Subject: valve manifold for our wafer rinse dryers

We build spin rinse dryers for semiconductor wafers and need a four-station liquid valve manifold. At each station a main valve feeds one outlet from a common supply, and a smaller purge valve flushes that outlet with rinse water or nitrogen. We will take 100 manifolds a year and want the works cost below €2,000 each.

The liquids are deionised water, isopropanol and dilute hydrofluoric acid, at 5 to 90 °C, in cabinet air up to 60 °C. Nothing metallic may touch them and the valves must not shed particles. Both supplies are limited to 4.1 bar; the outlets can push back with 2.8 bar. Pilot air is 4.1 to 5.5 bar through hose of 1/16 in bore, and every valve must shut if it fails. One station runs at a time, at 30 l/min, with no more than 0.3 bar lost. The supply must keep circulating through the manifold when all valves are shut.

The space is 425 mm wide, 160 mm deep and 300 mm high, before tubes and hoses. One fitter lifts the unit in, so keep it under 8 kg. Our deck is already drilled with two groups of four M4 holes, each on a 38 mm square, 335 mm between group centres.

Feed, return and outlets take 3/4 in flared PFA tube (1-20 UNEF nuts); the purge lines take 1/2 in (3/4-20 UNEF). The feed arrives in line from the right and the return leaves at the left end toward the front. Outlets and purge lines face front, with stations 65 to 80 mm apart.

Wearing parts should last 200,000 openings. A leak past one must come out where we can see it, and we must be able to change one valve without disturbing the other stations. Outside metalwork needs earthing points for 6.3 mm push-on terminals.

You are a small machine shop working in plastics and metal. There is no money for moulds, and you have told us you do not cut plastic thinner than 0.5 mm.

The designer's answer:

**What the liquid and the air ask for**

At 4.1 bar the liquid pushes 0.41 × 201 = 82 N through a 16 mm bore. The 2.8 bar at the outlet matters too, because it acts on whatever separates the liquid from the actuator. Each valve needs a spring that holds against both pressures, and a piston that beats that spring on 4.1 bar of air. Acid and particles rule out metal and sliding seals in the liquid.

**1. One gallery, with the main valves below it**

Separate valves joined by tube do not fit. An in-line valve with two 35 mm flare ends and a 44 mm body is 114 mm long; behind it a 58 mm header makes 172 mm, against 160 mm allowed. The main valves therefore sit in the header itself, a block of 280 × 58 × 76 mm. A 16 mm gallery runs straight through it from end to end, so the supply keeps circulating.

The main actuators could stand on top, which would shorten the legs. But gas would then collect above the gallery, under each shut valve. Hung below, each passage vents upward into the moving liquid, and a leak runs down and out. The price is a header 124 mm above the deck.

Stations are 72.4 mm apart. The 61.5 mm ring nuts that hold the main actuators then have 10.9 mm between them for fingers. The outer two clear the legs by only 0.65 mm and are gripped from front and back.

**2. Stations as separate blocks**

One slab reaching to the flare tips would be 139 mm deep, and one spoiled thread would scrap it. The cost aim decides for small blocks: a port block carries the outlet, and a seat block above it carries the purge valve. The two flare axes are 38 mm apart, which leaves 15.8 mm between the threads for the nuts.

**3. PTFE for everything wet**

PFA would suit the liquids but is economic only when moulded, and there are no moulds. PTFE is cut from slab and rod, with FFKM O-rings. It is soft and creeps, so the clamping screws thread into metal, and the clamped flanges and blocks are held by something springy:

- Flanges stand 0.2 mm proud, so 1.5 mm stainless fork plates spring onto them. Pressure inside the 26 mm O-ring pushes with 0.41 × 531 = 218 N. Four M4 screws at 0.5 N m give about 0.5 / (0.2 × 0.004) = 625 N each.
- Flanges are square, so their pockets take the torque of the flare nuts.
- Each tie screw through a station bears on twelve disc springs, set to 230 N with 1.1 mm of travel left. The 69 mm of PTFE outgrows the screws by about 69 × 70 K × 0.00011 = 0.53 mm when hot, which would press a stack of five flat, since it has only 0.46 mm left.

**4. A poppet and diaphragm in one piece**

A ball or plug valve rubs in the liquid. Here a PTFE poppet closes on a raised 20° seat, and its own diaphragm seals off the actuator. The web is 0.5 mm thick, the shop's limit, and arched so that it rolls rather than stretches. A PVDF disc backs its inner part when shut; a shelf in the housing backs its outer part when open.

The main seat is 16 mm with 4 mm lift, and the purge seat 9.65 mm with 2.5 mm. A lift of a quarter of the bore opens as much area round the edge as the bore has; the cone takes back a little.

**5. Springs close, air opens**

I take the diaphragm's effective diameter as midway between disc edge and chamber wall, and use the middle of the seat land. Spring loads are held to 5%.

| | Main | Purge |
|---|---|---|
| Effective diameter | 27.5 mm | 20.75 mm |
| Liquid lifting the shut poppet | 0.28 × 594 + 0.13 × 241 = 198 N | 0.41 × 338 − 0.13 × 89 = 127 N |
| Spring, shut / open | 278 / 323 N | 170 / 192 N |
| Piston / rod | 36 / 10 mm | 30 / 10 mm |
| Piston force at 4.1 bar | 385 N | 258 N |

I allow 25 N for greased seals and 10 N for the web, both to be tested. Pistons are PVDF with 0.4 mm of play across the lands, because warm PVDF outgrows its aluminium bore, in 60 °C air by about 36 × 40 K × 0.0001 = 0.14 mm.

**6. Getting a main valve out from below**

A collar on the cylinder lands on a threaded header boss, M56 × 2, and the ring nut clamps it. Pressure inside the 44 mm rim pushes with 0.41 × 1521 = 623 N. Chamfer and locking notches leave about 8 mm of full PTFE thread, so at its 53.5 mm root that is 623 / 670 = 0.9 MPa in shear. The nut's preload comes on top, and creep of the thread at 90 °C is to be tested. Two pins stop the cylinder turning with the nut, and a sprung pin in the header locks the nut. A spring cage keeps the 278 N spring on its piston when the end cap comes off.

**7. Leaks and static**

Liquid that passes a diaphragm reaches a dry room with an M5 port in the side of the actuator. Left open, the port would let a torn diaphragm spray hot acid or isopropanol, so it carries a PVDF barb for a clear, acid-proof hose to a drain. On the main cylinders these ports face back, because the right leg leaves 10 mm and a barb takes 12. On the purge valves they sit 10 mm from the pilot elbows, since the two hexagons need 9.2 mm.

Isopropanol burns and PTFE insulates, so fourteen twin earth tabs sit under screws on the legs, stations, fork plates and main cylinders.

**Making 100 a year**

- Header: milled from slab, gallery drilled from both ends, seats and boss threads turned. Every other passage is straight from one face.
- Port blocks, seat blocks and elbow: milled square, ports turned in soft jaws. They need flat faces to grip, and the elbow a thread run-out.
- Straight fitting, poppets, discs, pistons and lock pins: turned from rod. The thin diaphragm is backed by a collet while it is cut.
- Cylinders, caps, cages and ring nuts: turned 6061, anodised, with lead-ins for the seals. Each main cylinder's earth spot is faced bare after anodising. Actuator bases are sawn, milled and turned.
- Fork plates, end retainers and bottom plates: laser cut. One shape of fork plate serves all eight places at the stations.
- Legs: laser cut 304, 2.5 mm, bent and powder coated. The inner foot holes start only 1.25 mm beyond the bend, so they are drilled after it.
- Nut rods: turned, slotted and cross-tapped 303.
- Springs: coiled stainless, load checked at fitted length.
- Bought: screws, lock washers, threaded inserts, disc springs, O-rings, pins, air and leak fittings, leak hose and earth tabs.

**Assembly**

1. Wash wetted pieces; grease the sliding seals and keep grease off every wetted face.
2. Build each actuator, with disc and poppet last so that no tightening twists the diaphragm.
3. Fit inserts, nut rods, rim O-rings and lock pins to the header, then the main actuators and ring nuts, and last the air fittings, leak barbs and cylinder earth tabs, which the nuts could not pass.
4. Put the screws and fitting into each end retainer, slide the leg up in front of the flange's toe, and screw the set to the header.
5. Stack each station, tighten its tie screws crosswise, add two fork plates and screw it on, with an earth tab under one screw.
6. Let the PTFE settle for a day, retighten, test, flush and dry.

**Check against the brief**

The model that follows does not have the new diaphragm webs and acid-proof dry rooms asked for below. Both hold up its release, as does the costing.

- Size: met, 382 × 143.5 × 268 mm over feet, flares and hose barbs, in 425 × 160 × 300 mm. Mass: met, about 6.5 kg of 8 kg.
- Deck holes: met, 38 mm squares with centres 2 × 167.5 = 335 mm apart. Flare threads, barbs for the pilot hose and port directions: met. Station spacing: met, 72.4 mm where 65 to 80 mm is allowed.
- No metal in the liquid: met; only PTFE and FFKM are wetted.
- Particles: nothing slides in the liquid; counts to be tested.
- Circulation: met in the gallery. A shut main valve leaves a still pocket about 23 mm long above its seat.
- Flow: to be tested. At 30 l/min the 16 mm bore runs at 2.5 m/s, a velocity head of 0.03 bar, so nearly ten heads may be lost. In the 9.65 mm purge bore that flow would run at 6.8 m/s, a head of 0.23 bar, and hardly pass within 0.3 bar: what flow do you need there?
- Shut without air: to be tested. With the weakest allowed spring and seal drag, about 40 N stays on the main seat and 10 N on the purge seat. Ungreased seals would use that up. So would a blocked outlet, if the station's other valve is open and puts 4.1 bar behind the shut one. To hold then too, springs and pistons must grow along with the new webs.
- Opening at 4.1 bar: the purge valve has about 20 N spare at worst. The main piston gives 0.41 × 939 = 385 N, 11 N more than the strongest spring needs. A 12 mm rod would leave 13 N with a nominal spring and none with the strongest, unless liquid pressure helped. To be tested.
- 200,000 openings: missed. I estimate a strain swing of about 5% in the diaphragm, past PTFE's elastic 2%. The webs must be reshaped or widened to stay within that; wider ones need more spring and piston, and a larger header and blocks, since legs and tie screws leave no room. All of that has to be worked out together, and the new webs tested, as must the seats and sliding seals.
- Visible leaks: met by clear hoses on the leak ports, but acid then touches anodised aluminium until the poppet is changed. Hydrofluoric acid eats that, so the dry rooms need an acid-proof lining or another material before release. Eight 2 m lengths of hose go in the box, to be led downhill to a drain. Whether they stay on their barbs when a diaphragm tears at 4.1 bar and 90 °C is to be tested.
- Changing one valve: met for the purge valves, since four screws free a station once its tubes, hoses and earth leads are off. Before that, its purge line and outlet must be shut off and drained, and the main valve's pilot hose taken off, lest that valve open on the fitter. Missed for the main valves: taking one out opens the shared gallery and the outlet, so feed, return and that station's own lines must first be shut off and drained, which stops every station. Can you accept that? A shut-off valve per station would cost money, room and pressure. The leak barb and the cylinder's earth tab come off first, or the ring nut could not run down off its thread. The removal itself is to be tested: the actuator has 38 mm to drop, and its poppet still stands about 0.4 mm inside the boss, so it must be tilted out backward.
- Earthing: to be tested. Legs and purge stations have tabs, though contact through the stations' anodising is to be tested. Main cylinders and fork plates are isolated by PTFE, and a spark could light isopropanol: each main cylinder has a tab on bare metal, each pair of fork plates one under a screw. Whether ring nuts and end caps touch the cylinders through their anodising is to be tested too.
- Cost: not costed, which must be done against the €2,000 before release. No moulds, small blocks and shared laser-cut plates serve it.
- Shop limit on plastic: met, 0.5 mm diaphragms.

Sealing from 5 to 90 °C: to be tested. The disc springs have 1.1 − 0.53 = 0.57 mm of travel left at 90 °C. Below 19 °C PTFE shrinks an extra 0.3%, here 0.2 mm on top of the usual 0.1 mm. That takes the stacks from 1.9 mm of squeeze to 1.6 mm, so at 5 °C I estimate 4 × 230 × 1.6 / 1.9 = 775 N from the four; stacks of five would give 570 N. Keeping the joint shut takes 640 N: 0.41 × 855 = 351 N for the liquid inside the purge rim and, at a guess, 290 N for its O-ring and the seat. The fork plates have only 0.2 mm of spring and the ring nuts none, so what clamping creep leaves them has to be worked out and tested as well.

design.py (build123d, millimetres) builds the pieces and their assembly, and ends with product, the parts list, where each made piece names the folder of its shop programs. Its other words: bodies: what moves as one, the first standing still; joins: how the copies of a body hold; joints: a tree, each at 0 in the pose drawn; flexible: thin and springy; stops: copies that meet at the end of a range; springs: their two ends; order: each copy with the way it comes from, and how far; show: about six seconds of the product at work; stands: false if it is held, hung or bolted down; mounted: what a wall, door or bench holds; part_of: the larger machine; yearly: how many are made in a year; spec: the ratings, loads, sizes and flows of such a product. Part 1 of 2:

FILE: design.py
"""Four-station PTFE manifold: a supply valve under each station and a purge valve on top, all normally closed."""
from math import asin, cos, degrees, pi, radians, sin, tan
from types import SimpleNamespace as Sizes

from build123d import *


# Standard faces
LARGE = Sizes(thread=25.4, pitch=25.4 / 20, nose=20.5, bore=16)  # 3/4 in flare for PFA tube, 1-20 UNEF
SMALL = Sizes(thread=19.05, pitch=25.4 / 20, nose=14.5, bore=9.65)  # 1/2 in flare, 3/4-20 UNEF
FLARE_L, NOSE_L, NOSE_CHAMFER, RUN_OUT = 35, 15.5, 1.8, 2
PITCH = {4: 0.7, 5: 0.8, 6: 1}  # metric coarse
SCREW, SCREW_HOLE, AIR_PORT = 4, 4.5, 5  # M4 screws, M5 air ports
PLAY, CUT_PLAY, EDGE = 0.2, 0.6, 0.5  # across machined fits, across laser-cut openings; broken edges

# Header; heights count from its underside
HEADER_L, HEADER_D, HEADER_H, HEADER_Z = 280, 58, 76, 124
STATION_PITCH = 72.4
STATIONS = [(i - 1.5) * STATION_PITCH for i in range(4)]
GALLERY_Z, OUTLET_Z = 55.5, 20
BOSS_D, BOSS_PITCH, BOSS_H = 56, 2, 13
BOSS_LEAD = 1.5  # into the bore, for rim and nose seal
FLANGE_D, FLANGE_T = 32, 4  # of fittings and blocks
NIP = 0.2  # each flange stands proud, so that its screws spring the plates onto it
POCKET = FLANGE_T - NIP
FLANGE_R = 4  # the corners of a flange take the torque of the flare nut
FACE_RING, BLOCK_RING, FACE_CORD = 22, 14, 2  # wetted O-rings
FACE_GROOVE_W, FACE_GROOVE_H = 2.7, 1.5
INSERT_D, INSERT_L, INSERT_DEPTH = 6, 12, 13.5
NUT_ROD_D, NUT_ROD_HOLE, NUT_ROD_L, NUT_ROD_X = 6.35, 6.5, 55, 129.5
DRIVER_SLOT, END_HOLE_DEPTH = 1, 17

# Sheet metal
FORK_T, FORK_H, FORK_W, FORK_SCREWS, SCREW_ROWS = 1.5, 40, 55, 46, 27.5
NECK_D, WAIST = 27.5, 25  # the forks straddle a waist behind each flange
SHEET_PLAY = 0.3  # along the waist
FORK_SLOT, LEG_HOLE = WAIST + CUT_PLAY, FLANGE_D + CUT_PLAY
LEG_T, LEG_W, LEG_R, LEG_SCREWS = 2.5, 52, 2.5, 42
LEG_SLIDE = 2.5  # length of the screw slots
FOOT_L, FOOT_HOLES, FOOT_HOLES_X = 51, 38, 27.5

# Station
BLOCK, PORT_BLOCK_H, SEAT_BLOCK_H, PLATE_T = 38, 45.5, 23.5, 3
BLOCK_NECK = 8
STATION_Y = -(HEADER_D / 2 + BLOCK_NECK + BLOCK / 2)
INLET_Z, TIES = 12.5, 28
TIE_L, TIE_DEPTH = 90, 17  # socket heads, since domed ones are not stocked this long
PAD_D, PAD_H = 28, 6  # a blind boss that centres the bottom plate
STRAIGHT_NECK, ELBOW_NECK, ELBOW, ELBOW_FLARE_L = 5.5, 11.5, 28, 31
ELBOW_OVERRUN = 4  # each bore runs past the corner
ELBOW_RELIEF = 4  # the flange keeps the threading tool off the body
END_FLANGE_T = FLANGE_T + LEG_T  # reaches through the leg to the retainer
END_FLANGE_R, TOE = 15, 3  # below, where the retainer is open, the flange is round and hooks behind the leg

# Valves; heights count from the face under the diaphragm's rim toward the actuator
SUPPLY = Sizes(
    cap_d=44, cap_z=81.5, cap_h=13, cap_edge=0.5,
    rim=44, chamber=34, seat=LARGE.bore, land=1.5, seat_h=5, reach=15, lift=4, neck=10, disc=21,
    rod=10, rod_seal=30, bore=36, floor=40.5, piston=46, mouth=59, thread=41, spigot=9,
    tail=23, stop=77.5, stem=9, top=82, screw=6, screw_l=25,
    roof=89.5, wire=3.5, coil=32, turns=5, free=60)  # 278 N shut, checked to 5%, 323 N open
PURGE = Sizes(
    cap_d=37, cap_z=26, cap_h=40, cap_edge=1, stem=8, top=67.8, screw=SCREW, screw_l=10,
    rim=33, chamber=25, seat=SMALL.bore, land=1, seat_h=2, reach=15, lift=2.5, neck=8.5, disc=16.5,
    rod=10, rod_seal=14, bore=30, floor=20, piston=21, mouth=49, tail=18, stop=60,
    thread=34, spigot=24,  # the spring is slack four turns before the cap comes off
    roof=60, wire=2.8, coil=25, turns=5.5, free=50)  # 170 N shut, checked to 5%, 192 N open
SUPPLY_LEVEL, PURGE_SINK = 8.5, 3  # that face: over the header's underside, under the seat block's top
SEAT_ANGLE, SEAT_WALL = 20, 2
RIM_T, HEAD_T, NECK_L, STUD, STUD_L = 2, 4, 1, 5, 9
MEMBRANE = 0.5
WEB_ANGLE, ROOT_R = 25, 0.8  # the web leaves the neck at this slope and arches to the rim; it rolls outward as it lifts
DISC_T, SHELF_Z, SHELF_LAND, SHELF_ANGLE = 3.5, 0.6, 1, 17  # the disc backs the web when shut, the housing's shelf when open
PISTON_H, FINE, RELIEF, STUD_RELIEF = 8, 1, 2, 1.5
PISTON_PLAY = 0.4  # across the lands: warm PVDF outgrows its aluminium bore
OVERTRAVEL = 1  # past the seat, for wear; the piston then lands before its seal reaches a port
PISTON_SEAL = Sizes(cord=2, depth=1.75, width=2.7)  # all sliding seals run in PFPE grease
ROD_SEAL = Sizes(cord=1.8, depth=1.5, width=2.4)
DRY_H = 10.5  # vented room round the rod, behind the diaphragm

# Supply actuator
COLLAR_D, COLLAR_Z, COLLAR_T = 53, SUPPLY_LEVEL + BOSS_H, 3  # the ring nut clamps it on the boss
KEY_D, KEY_L, KEY_WALL, KEY_DEPTH, KEY_CIRCLE = 2, 10, 0.4, 8, 49  # two pins keep the cylinder from turning with the nut
KEYS = [(0, side * KEY_CIRCLE / 2) for side in (-1, 1)]
NOSE_SEAL, NOSE_SEAL_Z = Sizes(cord=FACE_CORD, depth=FACE_GROOVE_H, width=FACE_GROOVE_W), 10  # keeps a leak out of the nut
VENT_D, VENT_Z, VENT_GROOVE = 2, 5, Sizes(depth=1, width=3)  # lead a leak at the rim into the dry room
GUTTER_W, GUTTER_H, DRAIN_D, LEAK_Z = 3, 2, 2.5, 33  # the dry room drains downhill to the leak port
PILOT_Z, EXHAUST_Z, SPOT_D, SPOT_DEPTH = 44, 72, 9, 0.5
EARTH_SPOT_D, EARTH_DEPTH, EARTH_SCREW_L = 12, 7.5, 8  # seat of an earth tab, faced bare after anodising
CAGE_D, CAGE_T, CAGE_BORE, CAGE_GAP = 36, 2, 13, 2  # the cage screw takes the spring after two turns of the end cap
NUT_D, NUT_H, NUT_GAP = 61.5, 15.5, 3
NUT_LIP = SUPPLY.cap_d + 1  # passes over the end cap's knurl
NUT_Z = SUPPLY_LEVEL + NUT_GAP
NUT_DEPTH = COLLAR_Z + COLLAR_T - NUT_Z
NOTCHES, NOTCH_W, NOTCH_H = 24, 3, 1.8
KNURL_PITCH, KNURL_H = 1.35, 0.25
LOCK_AT, LOCK_D, BLADE_W, BLADE_H = 22.5, 6.3, 2.7, 1.6  # a pin in the header drops into a notch of the nut
PICK_D, PICK_Z = 4, 6  # through this hole a pick lifts the pin
LOCK_L, LOCK_DEPTH, LOCK_GROOVE_Z, LOCK_GROOVE = 12, 19, 7, Sizes(depth=1.25, width=2)
LOCK_SPRING = Sizes(wire=0.5, coil=5.5, turns=6, free=14, fitted=LOCK_DEPTH + NUT_GAP - LOCK_L)
SUPPLY.fitted, PURGE.fitted = (v.roof - v.piston - PISTON_H for v in (SUPPLY, PURGE))

# Purge actuator
SIDE_PORT_Y, SIDE_PORT_Z, PORT_DEPTH = 5, 8, 5.5  # pilot elbow and leak barb clear each other
RISER_X = 11  # pilot drilling up to the piston
TOP_PORT_X = 11
STEM_SEAL_Z, STEM_FLATS, STEM_FLATS_H = 36.4, 7, 2.5
CAP_TURNS = (0, -70, 70, 0)  # where each cap's thread comes tight

# Bought parts
WASHER_D, WASHER_T, FORK_SCREW_L, LEG_SCREW_L = 7, 1.2, 12, 20
TIE_SPRINGS = Sizes(bore=4.2, d=10, height=7.1)  # twelve disc springs, 9 free and 6 flat: 230 N, with room for the PTFE to grow hot and shrink cold
HEX, HEX_H, GASKET_T, NIPPLE_L, BARB_D, BARB_L, BARB_BORE = 8, 5, 0.5, 3.5, 2.4, 7, 1.2
TAB_T, TAB_W, TAB_SPAN, TAB_L = 0.8, 6.3, 11.4, 14
TAB_TURNS = (0, 90, 90, 90)

UP = (Align.CENTER, Align.CENTER, Align.MIN)
DOWN = (Align.CENTER, Align.CENTER, Align.MAX)


def turned(profile):
    """A solid of revolution about z from (diameter, z) corners; a point marked "arc" is the middle of one."""
    points = [(p[0] / 2, *p[1:]) for p in profile]
    with BuildPart() as solid:
        with BuildSketch(Plane.XZ):
            with BuildLine():
                for a, b, c in zip(points[-1:] + points, points, points[1:] + points):
                    if "arc" in b:
                        ThreePointArc(a, b[:2], c)
                    elif "arc" not in c:
                        Line(b, c)
            make_face()
        revolve(axis=Axis.Z)
    return solid.part


def arc(d, z, radius, start, end):
    """Three points of a profile round a centre; angles count from +z toward the axis."""
    a, b, c = [(d - 2 * radius * sin(radians(t)), z + radius * cos(radians(t))) for t in (start, (start + end) / 2, end)]
    return [a, (*b, "arc"), c]


def grid(a, b, x=0, y=0):
    return [(x + i * a / 2, y + j * b / 2) for i, j in ((-1, -1), (1, -1), (1, 1), (-1, 1))]


def drill_point(d):
    return d / 2 / tan(radians(59))


def core_depth(d, depth):
    return depth + 3 * PITCH[d]


def drilled(d, depth):
    return turned([(0, 0), (d, 0), (d, -depth), (0, -depth - drill_point(d))])


def tapped(d, depth):
    core, bottom = d - PITCH[d], -core_depth(d, depth)
    return turned([(0, 0), (d, 0), (d, -depth), (core, -depth), (core, bottom), (0, bottom - drill_point(core))])


def face_groove(ring=FACE_RING):
    outer = ring + 2 * FACE_CORD
    inner = outer - 2 * FACE_GROOVE_W
    return turned([(inner, 0), (outer, 0), (outer, -FACE_GROOVE_H), (inner, -FACE_GROOVE_H)])


def flange_face(size, lower=FLANGE_R):
    """Outline of a flange, or of the opening that keys it."""
    with BuildSketch() as face:
        Rectangle(size, size)
        for side, radius in ((0, lower), (-1, FLANGE_R)):
            fillet(face.vertices().group_by(Axis.Y)[side], radius + (size - FLANGE_D) / 2)
    return face.sketch


def flange_seat(lower=FLANGE_R):
    """Pocket with an O-ring groove in its floor."""
    with BuildPart() as seat:
        extrude(flange_face(FLANGE_D, lower), -POCKET)
        with Locations((0, 0, -POCKET)):
            add(face_groove())
    return seat.part


def flare(size, root, length=FLARE_L):
    """Outline of a flare port from root to tip: the nut's thread, then the nose that enters the tube."""
    tip, lead = root + length, 0.7 * size.pitch
    return [(size.thread, root), (size.thread, tip - NOSE_L - lead), (size.thread - 2 * lead, tip - NOSE_L),
            (size.nose, tip - NOSE_L), (size.nose, tip - NOSE_CHAMFER), (size.nose - 2 * NOSE_CHAMFER, tip)]


def neck(root, length):
    """Outline of an end fitting's neck and waist."""
    back = root + length
    waist = back - FORK_T - SHEET_PLAY
    return [(NECK_D, root), (NECK_D, waist), (WAIST, waist), (WAIST, back)]


def stub(outline):
    return turned([(0, outline[0][1]), *outline, (0, outline[-1][1])])


def flanged(outline):
    """A neck with its flange: the retainer bears on top and sides, the leg on the toe."""
    face = flange_face(FLANGE_D - PLAY, END_FLANGE_R)
    with BuildPart() as end:
        add(stub(outline))
        with BuildSketch(Plane.XY.offset(outline[-1][1])):
            add(face)
            add(Pos(0, TOE) * face, mode=Mode.INTERSECT)
        extrude(amount=LEG_T + NIP)
        extrude(Pos(0, 0, outline[-1][1] + LEG_T + NIP) * face, POCKET)
    return end.part


def seat_cone(v, d):
    """Height of the sealing cone at diameter d."""
    return -v.reach + (d / 2 - v.seat / 2 - v.land) * tan(radians(SEAT_ANGLE))


def seat_land(v):
    return [(d, seat_cone(v, d)) for d in (v.seat + 2 * v.land, v.seat)]


def chamber(v, mouth):
    """Section of a wet chamber: rim seat with its O-ring groove, and the raised valve seat."""
    lip, ring, floor = v.rim - 2 * FACE_GROOVE_W, v.seat + 2 * SEAT_WALL, -v.reach - v.seat_h
    return [(0, mouth[0][1]), *mouth, (v.rim, -FACE_GROOVE_H), (lip, -FACE_GROOVE_H), (lip, 0), (v.chamber, 0), (v.chamber, floor),
            (ring, floor), (ring, -v.reach), *seat_land(v), (0, seat_cone(v, v.seat))]


def spigot(v):
    """Outline of the thread that takes a cap."""
    root, end = v.thread - 1.6 * FINE, v.cap_z + v.spigot
    return [(root, v.cap_z), (root, v.cap_z + RELIEF), (v.thread, v.cap_z + RELIEF), (v.thread, end - 0.7 * FINE), (v.thread - 1.4 * FINE, end)]


def air_bore(v):
    """Piston bore and rod guide, each with a lead-in; the wider mouth lets the O-ring pass the exhaust port uncut."""
    wide = v.bore + 0.8
    return [(wide, v.cap_z + v.spigot), (wide, v.mouth), (v.bore, v.mouth - 1.6), (v.bore, v.floor),
            (v.rod + 1, v.floor), (v.rod, v.floor - 1), (v.rod, DRY_H)]


def dry_room(v):
    """From the rod guide, round the shelf, to the face that clamps the rim."""
    bore, land = v.disc + 2 * EDGE, v.chamber - 2 * SHELF_LAND
    return [(bore, DRY_H), (bore, SHELF_Z + (land - bore) / 2 * tan(radians(SHELF_ANGLE))), (land, SHELF_Z),
            (v.chamber, SHELF_Z), (v.chamber + 2 * ROOT_R - PLAY, RIM_T)]


def cap_outline(v):
    d, c = v.cap_d, v.cap_edge
    return [(d - 2 * c, 0), (d, c), (d, v.cap_h - c), (d - 2 * c, v.cap_h)]


def cap_thread(v):
    depth = v.spigot + 1
    return [(v.thread + 0.4, depth), (v.thread + 0.4, depth - RELIEF), (v.thread, depth - RELIEF), (v.thread, 0)]


def seal_groove(d, z, seal, play=PLAY):
    root, half = d - 2 * seal.depth, seal.width / 2
    return [(d - play, z - half), (root, z - half), (root, z + half), (d - play, z + half)]


# Faces of the header, z outward
OUTLETS = [Location((x, -HEADER_D / 2, OUTLET_Z), (90, 0, 0)) for x in STATIONS]
ENDS = [Rot(0, 0, turn) * Location((0, -HEADER_L / 2, GALLERY_Z), (90, 0, 0)) for turn in (-90, 90)]
NUT_RODS = [Location((x, HEADER_D / 2, z), (-90, 0, 0)) for x, z in grid(2 * NUT_ROD_X, SCREW_ROWS, 0, GALLERY_Z)]
CHAMBERS = [Location((x, 0, SUPPLY_LEVEL), (180, 0, 0)) for x in STATIONS]
LOCKS = [(x + LOCK_AT, LOCK_AT) for x in STATIONS]
SUPPLY_CHAMBER = chamber(SUPPLY, [(SUPPLY.rim + 2 * EDGE, COLLAR_Z), (SUPPLY.rim, COLLAR_Z - BOSS_LEAD)])
OUTLET_DEPTH = HEADER_D / 2 - SUPPLY.chamber / 2 + 3  # short of the seat


def make_header():
    with BuildPart() as header:
        Box(HEADER_L, HEADER_D, HEADER_H, align=UP)
        with Locations(*[(x, 0) for x in STATIONS]):
            Cylinder(BOSS_D / 2, BOSS_H, align=DOWN)
        chamfer(header.edges().group_by(Axis.Z)[0], BOSS_PITCH / 2)
        with Locations(ENDS[0]):
            Hole(LARGE.bore / 2)
        with Locations(*CHAMBERS):
            add(turned(SUPPLY_CHAMBER), mode=Mode.SUBTRACT)
            add(drilled(SUPPLY.seat, GALLERY_Z - SUPPLY_LEVEL - 1), mode=Mode.SUBTRACT)
            with Locations(*[(*key, COLLAR_Z) for key in KEYS]):
                add(drilled(KEY_D + 2 * PLAY, KEY_DEPTH), mode=Mode.SUBTRACT)
        with Locations(*ENDS):
            add(flange_seat(END_FLANGE_R), mode=Mode.SUBTRACT)
        with Locations(*OUTLETS):
            add(flange_seat(), mode=Mode.SUBTRACT)
            Cylinder(LARGE.bore / 2, OUTLET_DEPTH, align=DOWN, mode=Mode.SUBTRACT)
            with GridLocations(FORK_SCREWS, SCREW_ROWS, 2, 2):
                add(tapped(INSERT_D, INSERT_DEPTH), mode=Mode.SUBTRACT)
        with Locations(*ENDS), GridLocations(LEG_SCREWS, SCREW_ROWS, 2, 2):
            add(drilled(SCREW_HOLE, END_HOLE_DEPTH), mode=Mode.SUBTRACT)
        with Locations(*NUT_RODS):
            Cylinder(NUT_ROD_HOLE / 2, NUT_ROD_L, align=DOWN, mode=Mode.SUBTRACT)
        with Locations(*LOCKS):
            Cylinder((LOCK_D + PLAY) / 2, LOCK_DEPTH, align=UP, mode=Mode.SUBTRACT)
            with Locations(Location((0, 0, PICK_Z), (-90, 0, 0))):
                Cylinder(PICK_D / 2, HEADER_D / 2, align=UP, mode=Mode.SUBTRACT)
    return header.part


def make_nut_rod():
    with BuildPart() as rod:
        Cylinder(NUT_ROD_D / 2, NUT_ROD_L, align=DOWN)
        chamfer(rod.edges().filter_by(GeomType.CIRCLE), EDGE)
        Box(NUT_ROD_HOLE, DRIVER_SLOT, DRIVER_SLOT, align=DOWN, mode=Mode.SUBTRACT)  # in line with the threads
        with Locations(*[(0, 0, (side * LEG_SCREWS - HEADER_D) / 2) for side in (-1, 1)]):
            Cylinder(SCREW / 2, NUT_ROD_HOLE, rotation=(0, 90, 0), mode=Mode.SUBTRACT)
    return rod.part


def make_fork_plate(width=FORK_W, screws=FORK_SCREWS, corner=EDGE):
    with BuildPart() as plate:
        with BuildSketch():
            Rectangle(width, FORK_H)
            with Locations((0, FORK_H - FORK_SLOT / 2)):
                RectangleRounded(FORK_SLOT, 2 * FORK_H, corner, mode=Mode.SUBTRACT)
            with GridLocations(screws, SCREW_ROWS, 2, 2):
                Circle(SCREW_HOLE / 2, mode=Mode.SUBTRACT)
        extrude(amount=FORK_T)
    return plate.part


def make_end_retainer():
    return make_fork_plate(LEG_W, LEG_SCREWS, WAIST / 2)


def make_leg():
    with BuildPart() as leg:
        with BuildSketch(Plane.XZ) as section:
            top = HEADER_Z + HEADER_H
            Polygon((0, 0), (FOOT_L, 0), (FOOT_L, LEG_T), (LEG_T, LEG_T), (LEG_T, top), (0, top), align=None)
            fillet(section.vertices().sort_by_distance((LEG_T, LEG_T, 0))[0], LEG_R)
            fillet(section.vertices().sort_by_distance((0, 0, 0))[0], LEG_R + LEG_T)
        extrude(amount=LEG_W / 2, both=True)
        with BuildSketch(Plane.YZ), Locations((0, HEADER_Z + GALLERY_Z)):
            # The leg passes over flange and screws, then slides up in front of the toe
            with Locations((0, TOE + LEG_HOLE / 2)):
                RectangleRounded(LEG_HOLE, 2 * LEG_HOLE, END_FLANGE_R)
            with Locations((0, LEG_SLIDE / 2)), GridLocations(LEG_SCREWS, SCREW_ROWS, 2, 2):
                SlotCenterToCenter(LEG_SLIDE, SCREW_HOLE, rotation=90)
        extrude(amount=LEG_T, mode=Mode.SUBTRACT)
        with Locations(*grid(FOOT_HOLES, FOOT_HOLES, FOOT_HOLES_X)):
            Hole(SCREW_HOLE / 2)
    return leg.part


def make_straight_fitting():
    with BuildPart() as fitting:
        add(stub(flare(LARGE, 0)))
        add(flanged(neck(0, STRAIGHT_NECK)), rotation=(0, 180, 0))
        Hole(LARGE.bore / 2)
    return fitting.part


ELBOW_FLARE = flare(LARGE, ELBOW / 2 + ELBOW_RELIEF, ELBOW_FLARE_L - ELBOW_RELIEF)
ELBOW_ROOT, ELBOW_BACK = LARGE.thread - 1.4 * LARGE.pitch, ELBOW / 2 + ELBOW_NECK + END_FLANGE_T


def make_elbow_fitting():
    with BuildPart() as elbow:
        Box(ELBOW, ELBOW, ELBOW)
        add(stub([(ELBOW_ROOT, ELBOW / 2), (ELBOW_ROOT, ELBOW / 2 + ELBOW_RELIEF), *ELBOW_FLARE]), rotation=(0, 90, 0))
        add(flanged(neck(ELBOW / 2, ELBOW_NECK)), rotation=(0, 180, 0))
        for turn, tip in ((Rot(0, 90, 0), ELBOW_FLARE[-1][1]), (Rot(180, 0, 0), ELBOW_BACK)):
            with Locations(turn * Pos(0, 0, tip)):
                add(drilled(LARGE.bore, tip + ELBOW_OVERRUN), mode=Mode.SUBTRACT)
    return elbow.part


def block_neck():
    """Square flange and waist; a lug fills the inner fork's opening, so that the flange is held on all four sides."""
    with BuildPart() as end:
        extrude(flange_face(FLANGE_D - PLAY), BLOCK_NECK + POCKET)
        with Locations((0, 0, BLOCK_NECK - NIP)):
            Box(BLOCK, BLOCK, 2 * FORK_T + SHEET_PLAY, align=DOWN, mode=Mode.SUBTRACT)
            Box(WAIST, WAIST, BLOCK_NECK, align=DOWN)
            Box(WAIST, (FLANGE_D - PLAY) / 2, FORK_T, align=(Align.CENTER, Align.MIN, Align.MAX))
    return end.part


def make_port_block():
    with BuildPart() as block:
        Box(BLOCK, BLOCK, PORT_BLOCK_H, align=UP)
        Cylinder(PAD_D / 2, PAD_H, align=DOWN)
        chamfer(block.edges().sort_by(Axis.Z)[0], EDGE)
        with Locations(Location((0, 0, OUTLET_Z), (90, 0, 0))):
            add(stub(flare(LARGE, BLOCK / 2)))
            add(Pos(0, 0, BLOCK / 2) * block_neck(), rotation=(0, 180, 0))
            Hole(LARGE.bore / 2)
        with Locations((0, 0, PORT_BLOCK_H)):
            Cylinder(SMALL.bore / 2, PORT_BLOCK_H - OUTLET_Z, align=DOWN, mode=Mode.SUBTRACT)
            add(face_groove(BLOCK_RING), mode=Mode.SUBTRACT)
        with GridLocations(TIES, TIES, 2, 2):
            Hole(SCREW_HOLE / 2)
    return block.part


def make_seat_block():
    with BuildPart() as block:
        Box(BLOCK, BLOCK, SEAT_BLOCK_H, align=UP)
        with Locations(Location((0, 0, INLET_Z), (90, 0, 0))):
            add(stub(flare(SMALL, BLOCK / 2)))
            Cylinder(SMALL.bore / 2, BLOCK + FLARE_L, align=UP, mode=Mode.SUBTRACT)
        with Locations((0, 0, SEAT_BLOCK_H - PURGE_SINK)):
            add(turned(chamber(PURGE, [(PURGE.rim, PURGE_SINK)])), mode=Mode.SUBTRACT)
        Hole(PURGE.seat / 2)
        with GridLocations(TIES, TIES, 2, 2):
            Hole(SCREW_HOLE / 2)
    return block.part


def make_bottom_plate():
    with BuildPart() as plate:
        Box(BLOCK, BLOCK, PLATE_T, align=UP)
        Hole((PAD_D + CUT_PLAY) / 2)
        with GridLocations(TIES, TIES, 2, 2):
            Hole(SCREW_HOLE / 2)
    return plate.part


def arch(v, behind, end):
    """The diaphragm's web, so far behind its wet face, from the root at the neck out to the diameter end."""
    radius = ((v.chamber - v.neck) / 2 - ROOT_R) / sin(radians(WEB_ANGLE)) + ROOT_R
    return arc(v.chamber, -radius, radius + behind, WEB_ANGLE, degrees(asin((v.chamber - end) / 2 / (radius + behind))))


def rooted(web, radius, slope):
    """The web, led by a root radius that starts at that slope."""
    d, z = web[0]
    return arc(d + 2 * radius * sin(radians(WEB_ANGLE)), z - radius * cos(radians(WEB_ANGLE)), radius, slope, WEB_ANGLE)[:2] + web


def poppet_wet_side(v):
    """From the tip over the sealing cone and the neck to the diaphragm's edge."""
    tip, head, web = v.seat - 2, v.seat + 2 * SEAT_WALL, rooted(arch(v, 0, v.chamber), ROOT_R, 90)
    return [(tip, seat_cone(v, tip)), (head, seat_cone(v, head)), (head, HEAD_T - v.reach), (v.neck, web[0][1] - NECK_L), *web]


def poppet_dry_side(v):
    """From the hub to the back of the rim."""
    return [*rooted(arch(v, MEMBRANE, v.chamber), -ROOT_R, 0), *arc(v.chamber, MEMBRANE + ROOT_R, -ROOT_R, 0, 90)[1:], (v.chamber + 2 * ROOT_R, RIM_T)]


def hub(v):
    """Where the disc bears on the poppet."""
    return poppet_dry_side(v)[0][1]


def stud_tip(v):
    return hub(v) - STUD_L


def poppet(v):
    """Head, diaphragm and rim in one piece, with no hole through; the rim lies on an O-ring in the body."""
    with BuildPart() as piece:
        add(stub([*poppet_wet_side(v), (v.rim - PLAY, 0), (v.rim - PLAY, RIM_T), *poppet_dry_side(v)[::-1]]))
        with Locations((0, 0, hub(v))):
            Cylinder(STUD / 2, STUD_L + 1.5 * PITCH[STUD], align=DOWN, mode=Mode.SUBTRACT)
            Cylinder((STUD - PITCH[STUD]) / 2, core_depth(STUD, STUD_L), align=DOWN, mode=Mode.SUBTRACT)
    return piece.part


def make_supply_poppet():
    return poppet(SUPPLY)


def make_purge_poppet():
    return poppet(PURGE)


def disc_outline(v):
    face = rooted(arch(v, MEMBRANE, v.disc - 2 * EDGE), -ROOT_R, 0)
    return [*face, (v.disc, face[-1][1] + EDGE), (v.disc, hub(v) + DISC_T)]


def disc(v):
    """Clamped between rod and poppet."""
    with BuildPart() as piece:
        add(stub(disc_outline(v)))
        Hole((STUD + PLAY) / 2)
    return piece.part


def make_supply_disc():
    return disc(SUPPLY)


def make_purge_disc():
    return disc(PURGE)


def piston_outline(v):
    """Stud, rod, piston, the tail that guides the spring and stops the lift, and the stem."""
    z, rod, d, top, lead = hub(v) + DISC_T, v.rod - PLAY, v.bore - PISTON_PLAY, v.piston + PISTON_H, 0.7 * PITCH[STUD]
    root, stop = STUD - 2 * lead, v.floor + OVERTRAVEL
    collar = [(v.tail, stop), (v.tail, v.piston)] if stop < v.piston else []
    return [(root, stud_tip(v)), (STUD, stud_tip(v) + lead), (STUD, z - STUD_RELIEF), (root, z - STUD_RELIEF), (root, z),
            (rod - 2 * EDGE, z), (rod, z + EDGE), *seal_groove(v.rod, v.rod_seal, ROD_SEAL),
            (rod, stop), *collar, (d - 2 * EDGE, v.piston), (d, v.piston + EDGE),
            *seal_groove(v.bore, v.piston + PISTON_H / 2, PISTON_SEAL, PISTON_PLAY), (d, top), (v.tail, top), (v.tail, v.stop - v.lift),
            (v.stem, v.stop - v.lift), (v.stem, v.top - EDGE), (v.stem - EDGE, v.top)]


def stem_thread(v):
    return v.screw_l + 2 * PITCH[v.screw]


def piston(v):
    """The screw in its stem takes a driver while the poppet is screwed on."""
    with BuildPart() as piece:
        add(stub(piston_outline(v)))
        with Locations((0, 0, v.top)):
            add(tapped(v.screw, stem_thread(v)), mode=Mode.SUBTRACT)
    return piece.part


def make_supply_piston():
    return piston(SUPPLY)


def make_purge_piston():
    with BuildPart() as piece:
        add(piston(PURGE))
        with Locations((0, 0, PURGE.top)), GridLocations(0, 2 * STEM_FLATS, 1, 2):  # a spanner holds it against the indicator screw
            Box(PURGE.stem, STEM_FLATS, STEM_FLATS_H, align=DOWN, mode=Mode.SUBTRACT)
    return piece.part


CAGE_TOP, CAGE_FLOOR = SUPPLY.roof + CAGE_T, SUPPLY.top - CAGE_GAP
CAGE_OUTLINE = [(SUPPLY.tail - 2 * EDGE, SUPPLY.stop), (SUPPLY.tail, SUPPLY.stop + EDGE), (SUPPLY.tail, SUPPLY.roof), (CAGE_D, SUPPLY.roof), (CAGE_D, CAGE_TOP)]


def make_spring_cage():
    """Seats the spring against the end cap, stops the lift, and keeps the spring on the piston when the cap is off."""
    with BuildPart() as cage:
        add(stub(CAGE_OUTLINE))
        with Locations((0, 0, CAGE_TOP)):
            CounterBoreHole(SUPPLY.stem / 2 + PLAY, CAGE_BORE / 2, CAGE_TOP - CAGE_FLOOR)
    return cage.part


# Pilot, exhaust, a second pilot port that is plugged, and the leak port
CYLINDER_PORTS = [Rot(0, 0, turn) * Location((0, SPOT_DEPTH - SUPPLY.cap_d / 2, z), (90, 0, 0))
                  for turn, z in ((0, PILOT_Z), (0, EXHAUST_Z), (-90, PILOT_Z), (0, LEAK_Z))]
CYLINDER_EARTH = Rot(0, 0, 180) * Location((0, SPOT_DEPTH - SUPPLY.cap_d / 2, LEAK_Z), (90, 0, 0))
NOSE_GROOVES = [seal_groove(SUPPLY.rim, VENT_Z, VENT_GROOVE), seal_groove(SUPPLY.rim, NOSE_SEAL_Z, NOSE_SEAL)]
CYLINDER_NOSE = [(SUPPLY.rim - PLAY, RIM_T), *NOSE_GROOVES[0], *NOSE_GROOVES[1], (SUPPLY.rim - PLAY, COLLAR_Z), (COLLAR_D, COLLAR_Z)]
CYLINDER_BARREL = [(COLLAR_D, COLLAR_Z + COLLAR_T), (SUPPLY.cap_d, COLLAR_Z + COLLAR_T), (SUPPLY.cap_d, SUPPLY.cap_z), *spigot(SUPPLY)]
GUTTER_R = (SUPPLY.disc - GUTTER_W) / 2 + EDGE  # under the disc's edge, which sheds the drips


def make_supply_cylinder():
    with BuildPart() as cylinder:
        add(turned(CYLINDER_NOSE + CYLINDER_BARREL + air_bore(SUPPLY) + dry_room(SUPPLY)))
        with Locations(*CYLINDER_PORTS):
            Cylinder(SPOT_D / 2, 2 * SPOT_DEPTH, align=UP, mode=Mode.SUBTRACT)
            Cylinder(AIR_PORT / 2, PORT_DEPTH, align=DOWN, mode=Mode.SUBTRACT)
        with Locations(Location((0, 0, VENT_Z + VENT_D / 2), (90, 0, 0))):
            Cylinder(VENT_D / 2, SUPPLY.rim, align=UP, mode=Mode.SUBTRACT)
        with BuildSketch(Plane.XY.offset(DRY_H)):
            Circle(GUTTER_R + GUTTER_W / 2)
            Circle(GUTTER_R - GUTTER_W / 2, mode=Mode.SUBTRACT)
        extrude(amount=GUTTER_H, mode=Mode.SUBTRACT)
        with Locations((0, -GUTTER_R)):
            Cylinder(DRAIN_D / 2, LEAK_Z, align=UP, mode=Mode.SUBTRACT)
        with Locations(CYLINDER_PORTS[3]):
            add(drilled(AIR_PORT - PITCH[AIR_PORT], SUPPLY.cap_d / 2 - GUTTER_R), mode=Mode.SUBTRACT)
        with Locations(CYLINDER_EARTH):
            Cylinder(EARTH_SPOT_D / 2, 2 * SPOT_DEPTH, align=UP, mode=Mode.SUBTRACT)
            add(tapped(SCREW, EARTH_DEPTH), mode=Mode.SUBTRACT)
        with Locations(*KEYS):
            Hole(KEY_D / 2)
    return cylinder.part


def knurl(d):
    with BuildSketch() as grooves, PolarLocations(d / 2, round(pi * d / KNURL_PITCH)):
        RegularPolygon(KNURL_H, 4)
    return grooves.sketch


def make_end_cap():
    with BuildPart() as cap:
        add(stub(cap_outline(SUPPLY)))
        add(stub(cap_thread(SUPPLY)), mode=Mode.SUBTRACT)
        extrude(knurl(SUPPLY.cap_d), SUPPLY.cap_h, mode=Mode.SUBTRACT)
    return cap.part


NUT_OUTLINE = [(NUT_D, 0), (NUT_D, NUT_H - 2 * EDGE), (NUT_D - 4 * EDGE, NUT_H)]
NUT_BORE = [(NUT_LIP, NUT_H), (NUT_LIP, NUT_DEPTH), (BOSS_D + 0.4, NUT_DEPTH),
            (BOSS_D + 0.4, NUT_DEPTH - COLLAR_T), (BOSS_D, NUT_DEPTH - COLLAR_T), (BOSS_D, 0)]


def make_ring_nut():
    """Clamps the cylinder's collar on the boss; notched for the lock pin."""
    with BuildPart() as nut:
        add(turned(NUT_OUTLINE + NUT_BORE))
        with PolarLocations(BOSS_D / 2, NOTCHES):
            Box(2 * (NUT_D - BOSS_D), NOTCH_W, NOTCH_H, align=UP, mode=Mode.SUBTRACT)
        extrude(knurl(NUT_D), NUT_H, mode=Mode.SUBTRACT)
    return nut.part


LOCK_NECK = seal_groove(LOCK_D + PLAY, LOCK_GROOVE_Z, LOCK_GROOVE)


def make_lock_pin():
    with BuildPart() as pin:
        add(stub([(LOCK_D, -BLADE_H), *LOCK_NECK, (LOCK_D, LOCK_L)]))
        with GridLocations(0, BLADE_W + LOCK_D, 1, 2):
            Box(LOCK_D, LOCK_D, BLADE_H, align=DOWN, mode=Mode.SUBTRACT)
    return pin.part


# Pilot port, leak port, plugged leak port
BASE_PORTS = [Location((x * BLOCK / 2, y * SIDE_PORT_Y, SIDE_PORT_Z), (0, 90 * x, 0)) for x, y in ((1, 1), (1, -1), (-1, -1))]


def make_actuator_base():
    """Lands on the seat block, so that the tie screws cannot crush the diaphragm's rim."""
    with BuildPart() as base:
        with Locations((0, 0, PURGE_SINK)):
            Box(BLOCK, BLOCK, PURGE.cap_z - PURGE_SINK, align=UP)
            Cylinder((PURGE.rim - PLAY) / 2, PURGE_SINK - RIM_T, align=DOWN)  # holds the rim on its O-ring
        add([stub(spigot(PURGE)), stub(dry_room(PURGE)[3:])])
        add(stub(air_bore(PURGE) + dry_room(PURGE)[:3]), mode=Mode.SUBTRACT)
        with Locations(Location((0, 0, PURGE_SINK), (180, 0, 0))), GridLocations(TIES, TIES, 2, 2):
            add(tapped(SCREW, TIE_DEPTH), mode=Mode.SUBTRACT)
        with Locations(*BASE_PORTS):
            add(tapped(AIR_PORT, PORT_DEPTH), mode=Mode.SUBTRACT)
        with Locations(BASE_PORTS[1]):
            Hole((AIR_PORT - PITCH[AIR_PORT]) / 2)
        with Locations((RISER_X, SIDE_PORT_Y, PURGE.floor)):
            add(drilled(VENT_D, PURGE.floor - SIDE_PORT_Z), mode=Mode.SUBTRACT)
    return base.part


def make_actuator_cap():
    with BuildPart() as cap:
        add(stub(cap_outline(PURGE)))
        add(stub(cap_thread(PURGE)), mode=Mode.SUBTRACT)
        Cylinder(PURGE.bore / 2, PURGE.roof - PURGE.cap_z, align=UP, mode=Mode.SUBTRACT)
        Hole((PURGE.stem + PLAY) / 2)
        with Locations((0, 0, STEM_SEAL_Z)):
            Cylinder(PURGE.stem / 2 + ROD_SEAL.depth, ROD_SEAL.width, mode=Mode.SUBTRACT)
        with Locations((TOP_PORT_X, 0)):
            Hole(AIR_PORT / 2)
    return cap.part


def spring(v):
    with BuildPart() as coil:
        Cylinder(v.coil / 2, v.fitted, align=UP)
        Hole(v.coil / 2 - v.wire)
    return coil.part


def make_supply_spring():
    return spring(SUPPLY)


def make_purge_spring():
    return spring(PURGE)


def make_lock_spring():
    return spring(LOCK_SPRING)


def make_o_ring(bore, cord):
    with BuildPart() as ring:
        Torus((bore + cord) / 2, cord / 2)
    return ring.part


def make_cap_screw(length):
    with BuildPart() as screw:
        Cylinder(3.5, 4, align=UP)
        chamfer(screw.edges().sort_by(Axis.Z)[-1], 0.4)
        Cylinder(SCREW / 2, length, align=DOWN)
        with BuildSketch(screw.faces().sort_by(Axis.Z)[-1]):
            RegularPolygon(1.5, 6, major_radius=False)
        extrude(amount=-2.2, mode=Mode.SUBTRACT)
    return screw.part


def make_pan_screw(d, length):
    with BuildPart() as screw:
        Cylinder(d, {4: 3.1, 6: 4.6}[d], align=UP)
        fillet(screw.edges().sort_by(Axis.Z)[-1], 0.4 * d)
        Cylinder(d / 2, length, align=DOWN)
        with BuildSketch(screw.faces().sort_by(Axis.Z)[-1]):
            Rectangle(d, 1)
            Rectangle(1, d)
        extrude(amount=-1.8, mode=Mode.SUBTRACT)
    return screw.part


def make_spring_washer(bore=4.1, d=WASHER_D, height=WASHER_T):
    return turned([(bore, 0), (d, 0), (d, height), (bore, height)])


def make_key_pin():
    with BuildPart() as pin:
        Cylinder(KEY_D / 2, KEY_L, align=DOWN)
        chamfer(pin.edges().filter_by(GeomType.CIRCLE), KEY_WALL / 2)
        Hole(KEY_D / 2 - KEY_WALL)
        Box(KEY_D, KEY_WALL / 2, KEY_L, align=(Align.MIN, Align.CENTER, Align.MAX), mode=Mode.SUBTRACT)
    return pin.part


def make_insert():
    return turned([(SCREW, 0), (INSERT_D, 0), (INSERT_D, -INSERT_L), (SCREW, -INSERT_L)])


def nipple(height):
    """Hexagon, captive sealing ring and M5 stud."""
    with BuildPart() as body:
        with BuildSketch(Plane.XY.offset(GASKET_T)):
            RegularPolygon(HEX / 2, 6, major_radius=False, rotation=30)
        extrude(amount=height - GASKET_T)
        Cylinder((HEX - PLAY) / 2, GASKET_T, align=UP)
        Cone(HEX / 2 - 0.2 + 2 * height, HEX / 2 - 0.2, height, align=UP, mode=Mode.INTERSECT)
        Cylinder(AIR_PORT / 2, NIPPLE_L, align=DOWN)
    return body.part


def barb(root):
    return stub([(BARB_D - 0.4, root), (BARB_D - 0.4, root + BARB_L / 2), (BARB_D, root + BARB_L / 2), (BARB_D - 0.7, root + BARB_L)])


def make_air_barb():
    with BuildPart() as fitting:
        add(nipple(HEX_H))
        add(barb(HEX_H))
        Hole(BARB_BORE / 2)
    return fitting.part


def make_air_elbow():
    with BuildPart() as fitting:
        add(nipple(HEX))
        with Locations(Location((0, 0, HEX_H), (0, -90, 0))):
            add(barb(1))
            Cylinder(BARB_BORE / 2, HEX + BARB_L, align=UP, mode=Mode.SUBTRACT)
        with Locations((0, 0, HEX_H + 1)):
            Cylinder(VENT_D / 2, HEX + NIPPLE_L, align=DOWN, mode=Mode.SUBTRACT)
    return fitting.part


def make_port_plug():
    with BuildPart() as plug:
        add(nipple(HEX_H))
        with Locations((0, 0, HEX_H)):
            Box(DRIVER_SLOT, 2 * HEX, DRIVER_SLOT, align=DOWN, mode=Mode.SUBTRACT)
    return plug.part


def make_earth_tab():
    with BuildPart() as tab:
        with BuildSketch(Plane.XZ):
            with Locations((0, TAB_L)):
                RectangleRounded(TAB_SPAN, 2 * TAB_L, 2 * TAB_T)
                RectangleRounded(TAB_SPAN - 2 * TAB_T, 2 * (TAB_L - TAB_T), TAB_T, mode=Mode.SUBTRACT)
            Rectangle(TAB_SPAN, 2 * TAB_L, mode=Mode.INTERSECT)
        extrude(amount=TAB_W / 2, both=True)
        chamfer(tab.edges().filter_by(Axis.X).group_by(Axis.Z)[-1], 1)
        Hole(SCREW / 2 + 0.1)
        with Locations(Location((0, 0, TAB_L - 4.5), (0, 90, 0))):
            Hole(0.8)
    return tab.part


# Places in the product
HEADER = Pos(0, 0, HEADER_Z)
LEFT, RIGHT = SIDES = [HEADER * end for end in ENDS]
CORNER = LEFT * Pos(0, 0, LEG_T + NIP + ELBOW_NECK + ELBOW / 2)
FRONTS = [HEADER * outlet for outlet in OUTLETS]
SUPPLIES = [HEADER * place for place in CHAMBERS]
BLOCKS = [Pos(x, STATION_Y, HEADER_Z) for x in STATIONS]
PURGES = [block * Pos(0, 0, PORT_BLOCK_H + SEAT_BLOCK_H - PURGE_SINK) for block in BLOCKS]
CAPS = [valve * Location((0, 0, PURGE.cap_z), (0, 0, turn)) for valve, turn in zip(PURGES, CAP_TURNS)]
LOCK_PINS = [HEADER * Location((*xy, -NUT_GAP), (0, 0, 45)) for xy in LOCKS]
UNDERSIDES = [block * Rot(180, 0, 0) for block in BLOCKS]
FORK_HOLES = [front * Pos(*xy) for front in FRONTS for xy in grid(FORK_SCREWS, SCREW_ROWS)]
LEG_HOLES = [side * Pos(*xy, LEG_T + NIP + FORK_T) for side in SIDES for xy in grid(LEG_SCREWS, SCREW_ROWS)]
TIE_HOLES = [under * Pos(*xy, PLATE_T) for under in UNDERSIDES for xy in grid(TIES, TIES)]
LEG_TABS, TIE_TABS, FORK_TABS = (3, 6), (1, 5, 9, 13), (2, 6, 10, 14)  # the screws that carry an earth tab
CYLINDER_EARTHS = [valve * CYLINDER_EARTH for valve in SUPPLIES]


def at(places, z, piece):
    return [place * Pos(0, 0, z) * piece for place in places]


def over_tabs(holes, tabs):
    return [hole * Pos(0, 0, TAB_T * (i in tabs)) for i, hole in enumerate(holes)]


def ring_size(d, seal):
    return d - 2 * seal.depth, seal.cord


def rim_ring(v):
    return v.rim - 2 * FACE_CORD, FACE_CORD

if __name__ == "__main__":
    fork, leg, washer, tab = make_fork_plate(), make_leg(), make_spring_washer(), make_earth_tab()
    air_barb, port_plug = make_air_barb(), make_port_plug()
    HALF_TURN = Rot(0, 0, 180)
    assembly = Compound(children=[
        HEADER * make_header(),  # Header-1
        *at(FORK_HOLES, 0, make_insert()),  # Insert
        *at([HEADER * place for place in NUT_RODS], 0, make_nut_rod()),  # Nut rod
        HALF_TURN * Pos(HEADER_L / 2, 0) * leg,  # Leg-1
        Pos(HEADER_L / 2, 0) * leg,  # Leg-2
        CORNER * make_elbow_fitting(),  # Elbow fitting-1
        RIGHT * Pos(0, 0, LEG_T + NIP + STRAIGHT_NECK) * make_straight_fitting(),  # Straight fitting-1
        *at([side * HALF_TURN for side in SIDES], LEG_T + NIP, make_end_retainer()),  # End retainer
        *at(FRONTS + SIDES, -POCKET - FACE_GROOVE_H / 2, make_o_ring(FACE_RING, FACE_CORD)),  # Face seal
        *at(BLOCKS, PORT_BLOCK_H - FACE_GROOVE_H / 2, make_o_ring(BLOCK_RING, FACE_CORD)),  # Block seal
        *at(FRONTS, NIP, fork),  # Fork plate
        *at([front * HALF_TURN for front in FRONTS], NIP + FORK_T, fork),  # Fork plate
        *at(over_tabs(FORK_HOLES, FORK_TABS), NIP + 2 * FORK_T, washer),  # Spring washer
        *at(over_tabs(LEG_HOLES, LEG_TABS), 0, washer),  # Spring washer
        *at(PURGES, PURGE.top, washer),  # Spring washer
        *at(CYLINDER_EARTHS, TAB_T, washer),  # Spring washer
        *at(over_tabs(FORK_HOLES, FORK_TABS), NIP + 2 * FORK_T + WASHER_T, make_cap_screw(FORK_SCREW_L)),  # Fork screw
        *at(over_tabs(LEG_HOLES, LEG_TABS), WASHER_T, make_cap_screw(LEG_SCREW_L)),  # Leg screw
        *at(BLOCKS, 0, make_port_block()),  # Port block
        *at(BLOCKS, PORT_BLOCK_H, make_seat_block()),  # Seat block
        *at(BLOCKS, -PLATE_T, make_bottom_plate()),  # Bottom plate
        *at(TIE_HOLES, 0, make_spring_washer(**vars(TIE_SPRINGS))),  # Tie washer
        *at(over_tabs(TIE_HOLES, TIE_TABS), TIE_SPRINGS.height, make_cap_screw(TIE_L)),  # Tie screw
        *at([TIE_HOLES[i] * Rot(0, 0, turn) for i, turn in zip(TIE_TABS, TAB_TURNS)], TIE_SPRINGS.height, tab),  # Earth tab
        *[LEG_HOLES[i] * Rot(0, 0, 90) * tab for i in LEG_TABS],  # Earth tab
        *at([FORK_HOLES[i] * Rot(0, 0, 90) for i in FORK_TABS], NIP + 2 * FORK_T, tab),  # Earth tab
        *at(CYLINDER_EARTHS, 0, tab),  # Earth tab
        *at(CYLINDER_EARTHS, TAB_T + WASHER_T, make_cap_screw(EARTH_SCREW_L)),  # Earth screw
        *at(PURGES, -FACE_GROOVE_H / 2, make_o_ring(*rim_ring(PURGE))),  # Purge rim seal
        *at(PURGES, 0, make_purge_poppet()),  # Purge poppet
        *at(PURGES, 0, make_purge_disc()),  # Purge disc
        *at(PURGES, 0, make_actuator_base()),  # Actuator base
        *at(PURGES, 0, make_purge_piston()),  # Purge piston
        *at(PURGES, PURGE.rod_seal, make_o_ring(*ring_size(PURGE.rod, ROD_SEAL))),  # Purge rod seal
        *at(PURGES, PURGE.piston + PISTON_H / 2, make_o_ring(*ring_size(PURGE.bore, PISTON_SEAL))),  # Purge piston seal
        *at(PURGES, PURGE.piston + PISTON_H, make_purge_spring()),  # Purge spring
        *at(CAPS, 0, make_actuator_cap()),  # Actuator cap
        *at(CAPS, STEM_SEAL_Z, make_o_ring(PURGE.stem, ROD_SEAL.cord)),  # Stem seal
        *at(PURGES, PURGE.top + WASHER_T, make_pan_screw(PURGE.screw, PURGE.screw_l)),  # Indicator screw
        *at(SUPPLIES, 0, make_supply_poppet()),  # Supply poppet
        *at(SUPPLIES, 0, make_supply_disc()),  # Supply disc
        *at(SUPPLIES, -FACE_GROOVE_H / 2, make_o_ring(*rim_ring(SUPPLY))),  # Supply rim seal
        *at(SUPPLIES, 0, make_supply_cylinder()),  # Supply cylinder
        *at(SUPPLIES, NOSE_SEAL_Z, make_o_ring(*ring_size(SUPPLY.rim, NOSE_SEAL))),  # Nose seal
        *at([valve * Pos(*key) for valve in SUPPLIES for key in KEYS], COLLAR_Z + COLLAR_T, make_key_pin()),  # Key pin
        *at(SUPPLIES, 0, make_supply_piston()),  # Supply piston
        *at(SUPPLIES, SUPPLY.rod_seal, make_o_ring(*ring_size(SUPPLY.rod, ROD_SEAL))),  # Supply rod seal
        *at(SUPPLIES, SUPPLY.piston + PISTON_H / 2, make_o_ring(*ring_size(SUPPLY.bore, PISTON_SEAL))),  # Supply piston seal
        *at(SUPPLIES, SUPPLY.piston + PISTON_H, make_supply_spring()),  # Supply spring
        *at(SUPPLIES, 0, make_spring_cage()),  # Spring cage
        *at(SUPPLIES, SUPPLY.top, make_pan_screw(SUPPLY.screw, SUPPLY.screw_l)),  # Cage screw
        *at(SUPPLIES, SUPPLY.cap_z, make_end_cap()),  # End cap
        *at(SUPPLIES, NUT_Z, make_ring_nut()),  # Ring nut
        *at(LOCK_PINS, 0, make_lock_pin()),  # Lock pin
        *at(LOCK_PINS, LOCK_L, make_lock_spring()),  # Lock spring
        *at([cap * Pos(TOP_PORT_X, 0) for cap in CAPS], PURGE.cap_h, air_barb),  # Air barb
        *at([valve * port for port in CYLINDER_PORTS[:2] for valve in SUPPLIES], 0, air_barb),  # Air barb
        *at([valve * BASE_PORTS[0] for valve in PURGES], 0, make_air_elbow()),  # Air elbow
        *at([valve * CYLINDER_PORTS[3] for valve in SUPPLIES] + [valve * BASE_PORTS[1] for valve in PURGES], 0, make_air_barb()),  # Leak barb
        *at([valve * BASE_PORTS[2] for valve in PURGES], 0, port_plug),  # Port plug
        *at([valve * CYLINDER_PORTS[2] for valve in SUPPLIES], 0, port_plug),  # Port plug
    ])


def thread(male, d, pitch, start, end, place=Location()):
    return {"male": male, "d": d, "pitch": pitch, "from": point(place, start), "to": point(place, end)}


def point(place, z):
    return [round(c, 3) for c in (place * Pos(0, 0, z)).position]


def made(name, material, finish, *threads):
    return {name: {"folder": name.lower().replace(" ", "_"), "material": material, "finish": finish, "threads": list(threads)}}


def o_ring(size, rubber):
    return {"bought": "ORING %gx%g" % size, "material": "rubber " + rubber, "finish": "black rubber"}


def air_fitting(name, material, finish, grams):
    return {"bought": name + ", with sealing ring", "material": material, "finish": finish, "grams": grams,
            "threads": [thread(True, AIR_PORT, PITCH[AIR_PORT], 0, -NIPPLE_L)]}


def mouth(n, z, inside=5):
    return [round(STATIONS[n - 1], 1), STATION_Y - BLOCK / 2 - FLARE_L + inside, HEADER_Z + z]


def copies(name, numbers):
    return [f"{name}-{n}" for n in numbers]


def put(names, way, travel):
    return {"put": [names] if isinstance(names, str) else names, "from": way, "travel": travel}


ABOVE, BELOW, FRONT, BACK, WEST, EAST = [0, 0, 1], [0, 0, -1], [0, -1, 0], [0, 1, 0], [-1, 0, 0], [1, 0, 0]
FOUR = (1, 2, 3, 4)
RATED_BAR, PILOT_BAR = 4.1, 5.5  # liquid rating and least pilot pressure; highest pilot pressure
VALVES = [Sizes(kind=kind, n=n, name=f"{kind.lower()} {n}", v=v, place=places[n - 1], way=way, body=body.format(n),
                housing=f"{housing}-{n}", cap=f"{cap}-{n}", stop=f"{stop}-{n}", screw=f"{screw}-{n}")
          for kind, v, places, way, body, housing, cap, stop, screw in (
              ("Supply", SUPPLY, SUPPLIES, BELOW, "Header-1", "Supply cylinder", "End cap", "Spring cage", "Cage screw"),
              ("Purge", PURGE, PURGES, ABOVE, "Seat block-{}", "Actuator base", "Actuator cap", "Actuator cap", "Indicator screw")) for n in FOUR]


def of(valve, piece):
    return f"{valve.kind} {piece}-{valve.n}"


def stretched(*rings):
    return {"put": list(rings), "in_place": "opened"}  # O-rings are worked over the lands into their grooves


def actuator_steps(a):
    """The poppet goes on last, so that no tightening passes through its diaphragm."""
    back, n = [-c for c in a.way], a.n
    if a.v is SUPPLY:  # the cage screw winds the spring down
        closing = [put(f"Spring cage-{n}", a.way, 30), put(a.screw, a.way, 40), put(a.housing, back, 110), put(a.cap, a.way, 20),
                   put(copies("Key pin", (2 * n - 1, 2 * n)), back, 45), stretched(f"Nose seal-{n}")]
    else:
        closing = [put(a.housing, back, 70), {"group": f"cap {n}", "steps": [{"put": [a.cap]}, stretched(f"Stem seal-{n}")]},
                   put(f"@cap {n}", a.way, 50), put(f"Spring washer-{n + 24}", a.way, 10), put(a.screw, a.way, 20)]
    return {"group": a.name, "steps": [
        {"put": [of(a, "piston")]}, stretched(of(a, "rod seal"), of(a, "piston seal")), put(of(a, "spring"), a.way, 50),
        *closing, put(of(a, "disc"), back, 20), put(of(a, "poppet"), back, 20)]}


def end_steps(n, fitting, way):
    """The screws go into the retainer first, since the elbow overhangs two heads; a ball-end key tightens those."""
    screws = range(4 * n - 3, 4 * n + 1)
    return [{"group": f"end {n}", "steps": [
        {"put": [f"End retainer-{n}"]}, put(f"Earth tab-{n + 4}", way, 10), put(copies("Spring washer", [i + 16 for i in screws]), way, 20),
        put(copies("Leg screw", screws), way, 40), put(fitting, BELOW, 50),
        {"put": [f"Leg-{n}"], "path": [[0, 0, -LEG_SLIDE - PLAY], [-30 * c for c in way]]}]},
        put(f"Face seal-{n + 4}", way, 10), put(f"@end {n}", way, 30)]


def station_steps(n):
    screws = range(4 * n - 3, 4 * n + 1)
    return [{"group": f"station {n}", "steps": [
        {"put": [f"Port block-{n}"]}, put(f"Bottom plate-{n}", BELOW, 20),
        put(f"Block seal-{n}", ABOVE, 10), put(f"Seat block-{n}", ABOVE, 20), put(f"Purge rim seal-{n}", ABOVE, 10), put(f"@purge {n}", ABOVE, 30),
        put(copies("Tie washer", screws), BELOW, 20), put(f"Earth tab-{n}", BELOW, 20), put(copies("Tie screw", screws), BELOW, 100),
        put(f"Air barb-{n}", ABOVE, 20), put(f"Air elbow-{n}", EAST, 10), put(f"Leak barb-{n + 4}", EAST, 20), put(f"Port plug-{n}", WEST, 10),
        put(f"Fork plate-{n}", BELOW, 60), put(f"Fork plate-{n + 4}", ABOVE, 160)]},
        put(f"Face seal-{n}", FRONT, 10), put(f"@station {n}", FRONT, 20),
        put(f"Earth tab-{n + 6}", FRONT, 80),
        put(copies("Spring washer", screws), FRONT, 80), put(copies("Fork screw", screws), FRONT, 90)]


PTFE, BLACK = ("PTFE", "white plastic"), ("aluminium 6061-T6", "black anodised")
STEEL, PVDF = ("stainless steel 304", "stainless steel"), ("PVDF", "white plastic")
A2 = {"material": "stainless steel 304", "finish": "stainless steel"}
product = {
    "name": "Four-station PTFE valve manifold",
    "yearly": 100,
    "part_of": "wafer spin rinse dryer",
    "stands": False,
    "mounted": ["Leg-1", "Leg-2"],
    "pieces": {
        **made("Header", *PTFE, *[thread(True, BOSS_D, BOSS_PITCH, -NUT_GAP, -BOSS_H, Pos(x, 0)) for x in STATIONS]),
        **made("Port block", *PTFE), **made("Seat block", *PTFE),
        **made("Straight fitting", *PTFE), **made("Elbow fitting", *PTFE),
        **made("Leg", "stainless steel 304", "#dcdae8 paint"),  # powder coat, bare where it is clamped
        **made("Nut rod", "stainless steel 303", "stainless steel"),
        **made("Fork plate", *STEEL), **made("End retainer", *STEEL), **made("Bottom plate", *BLACK),
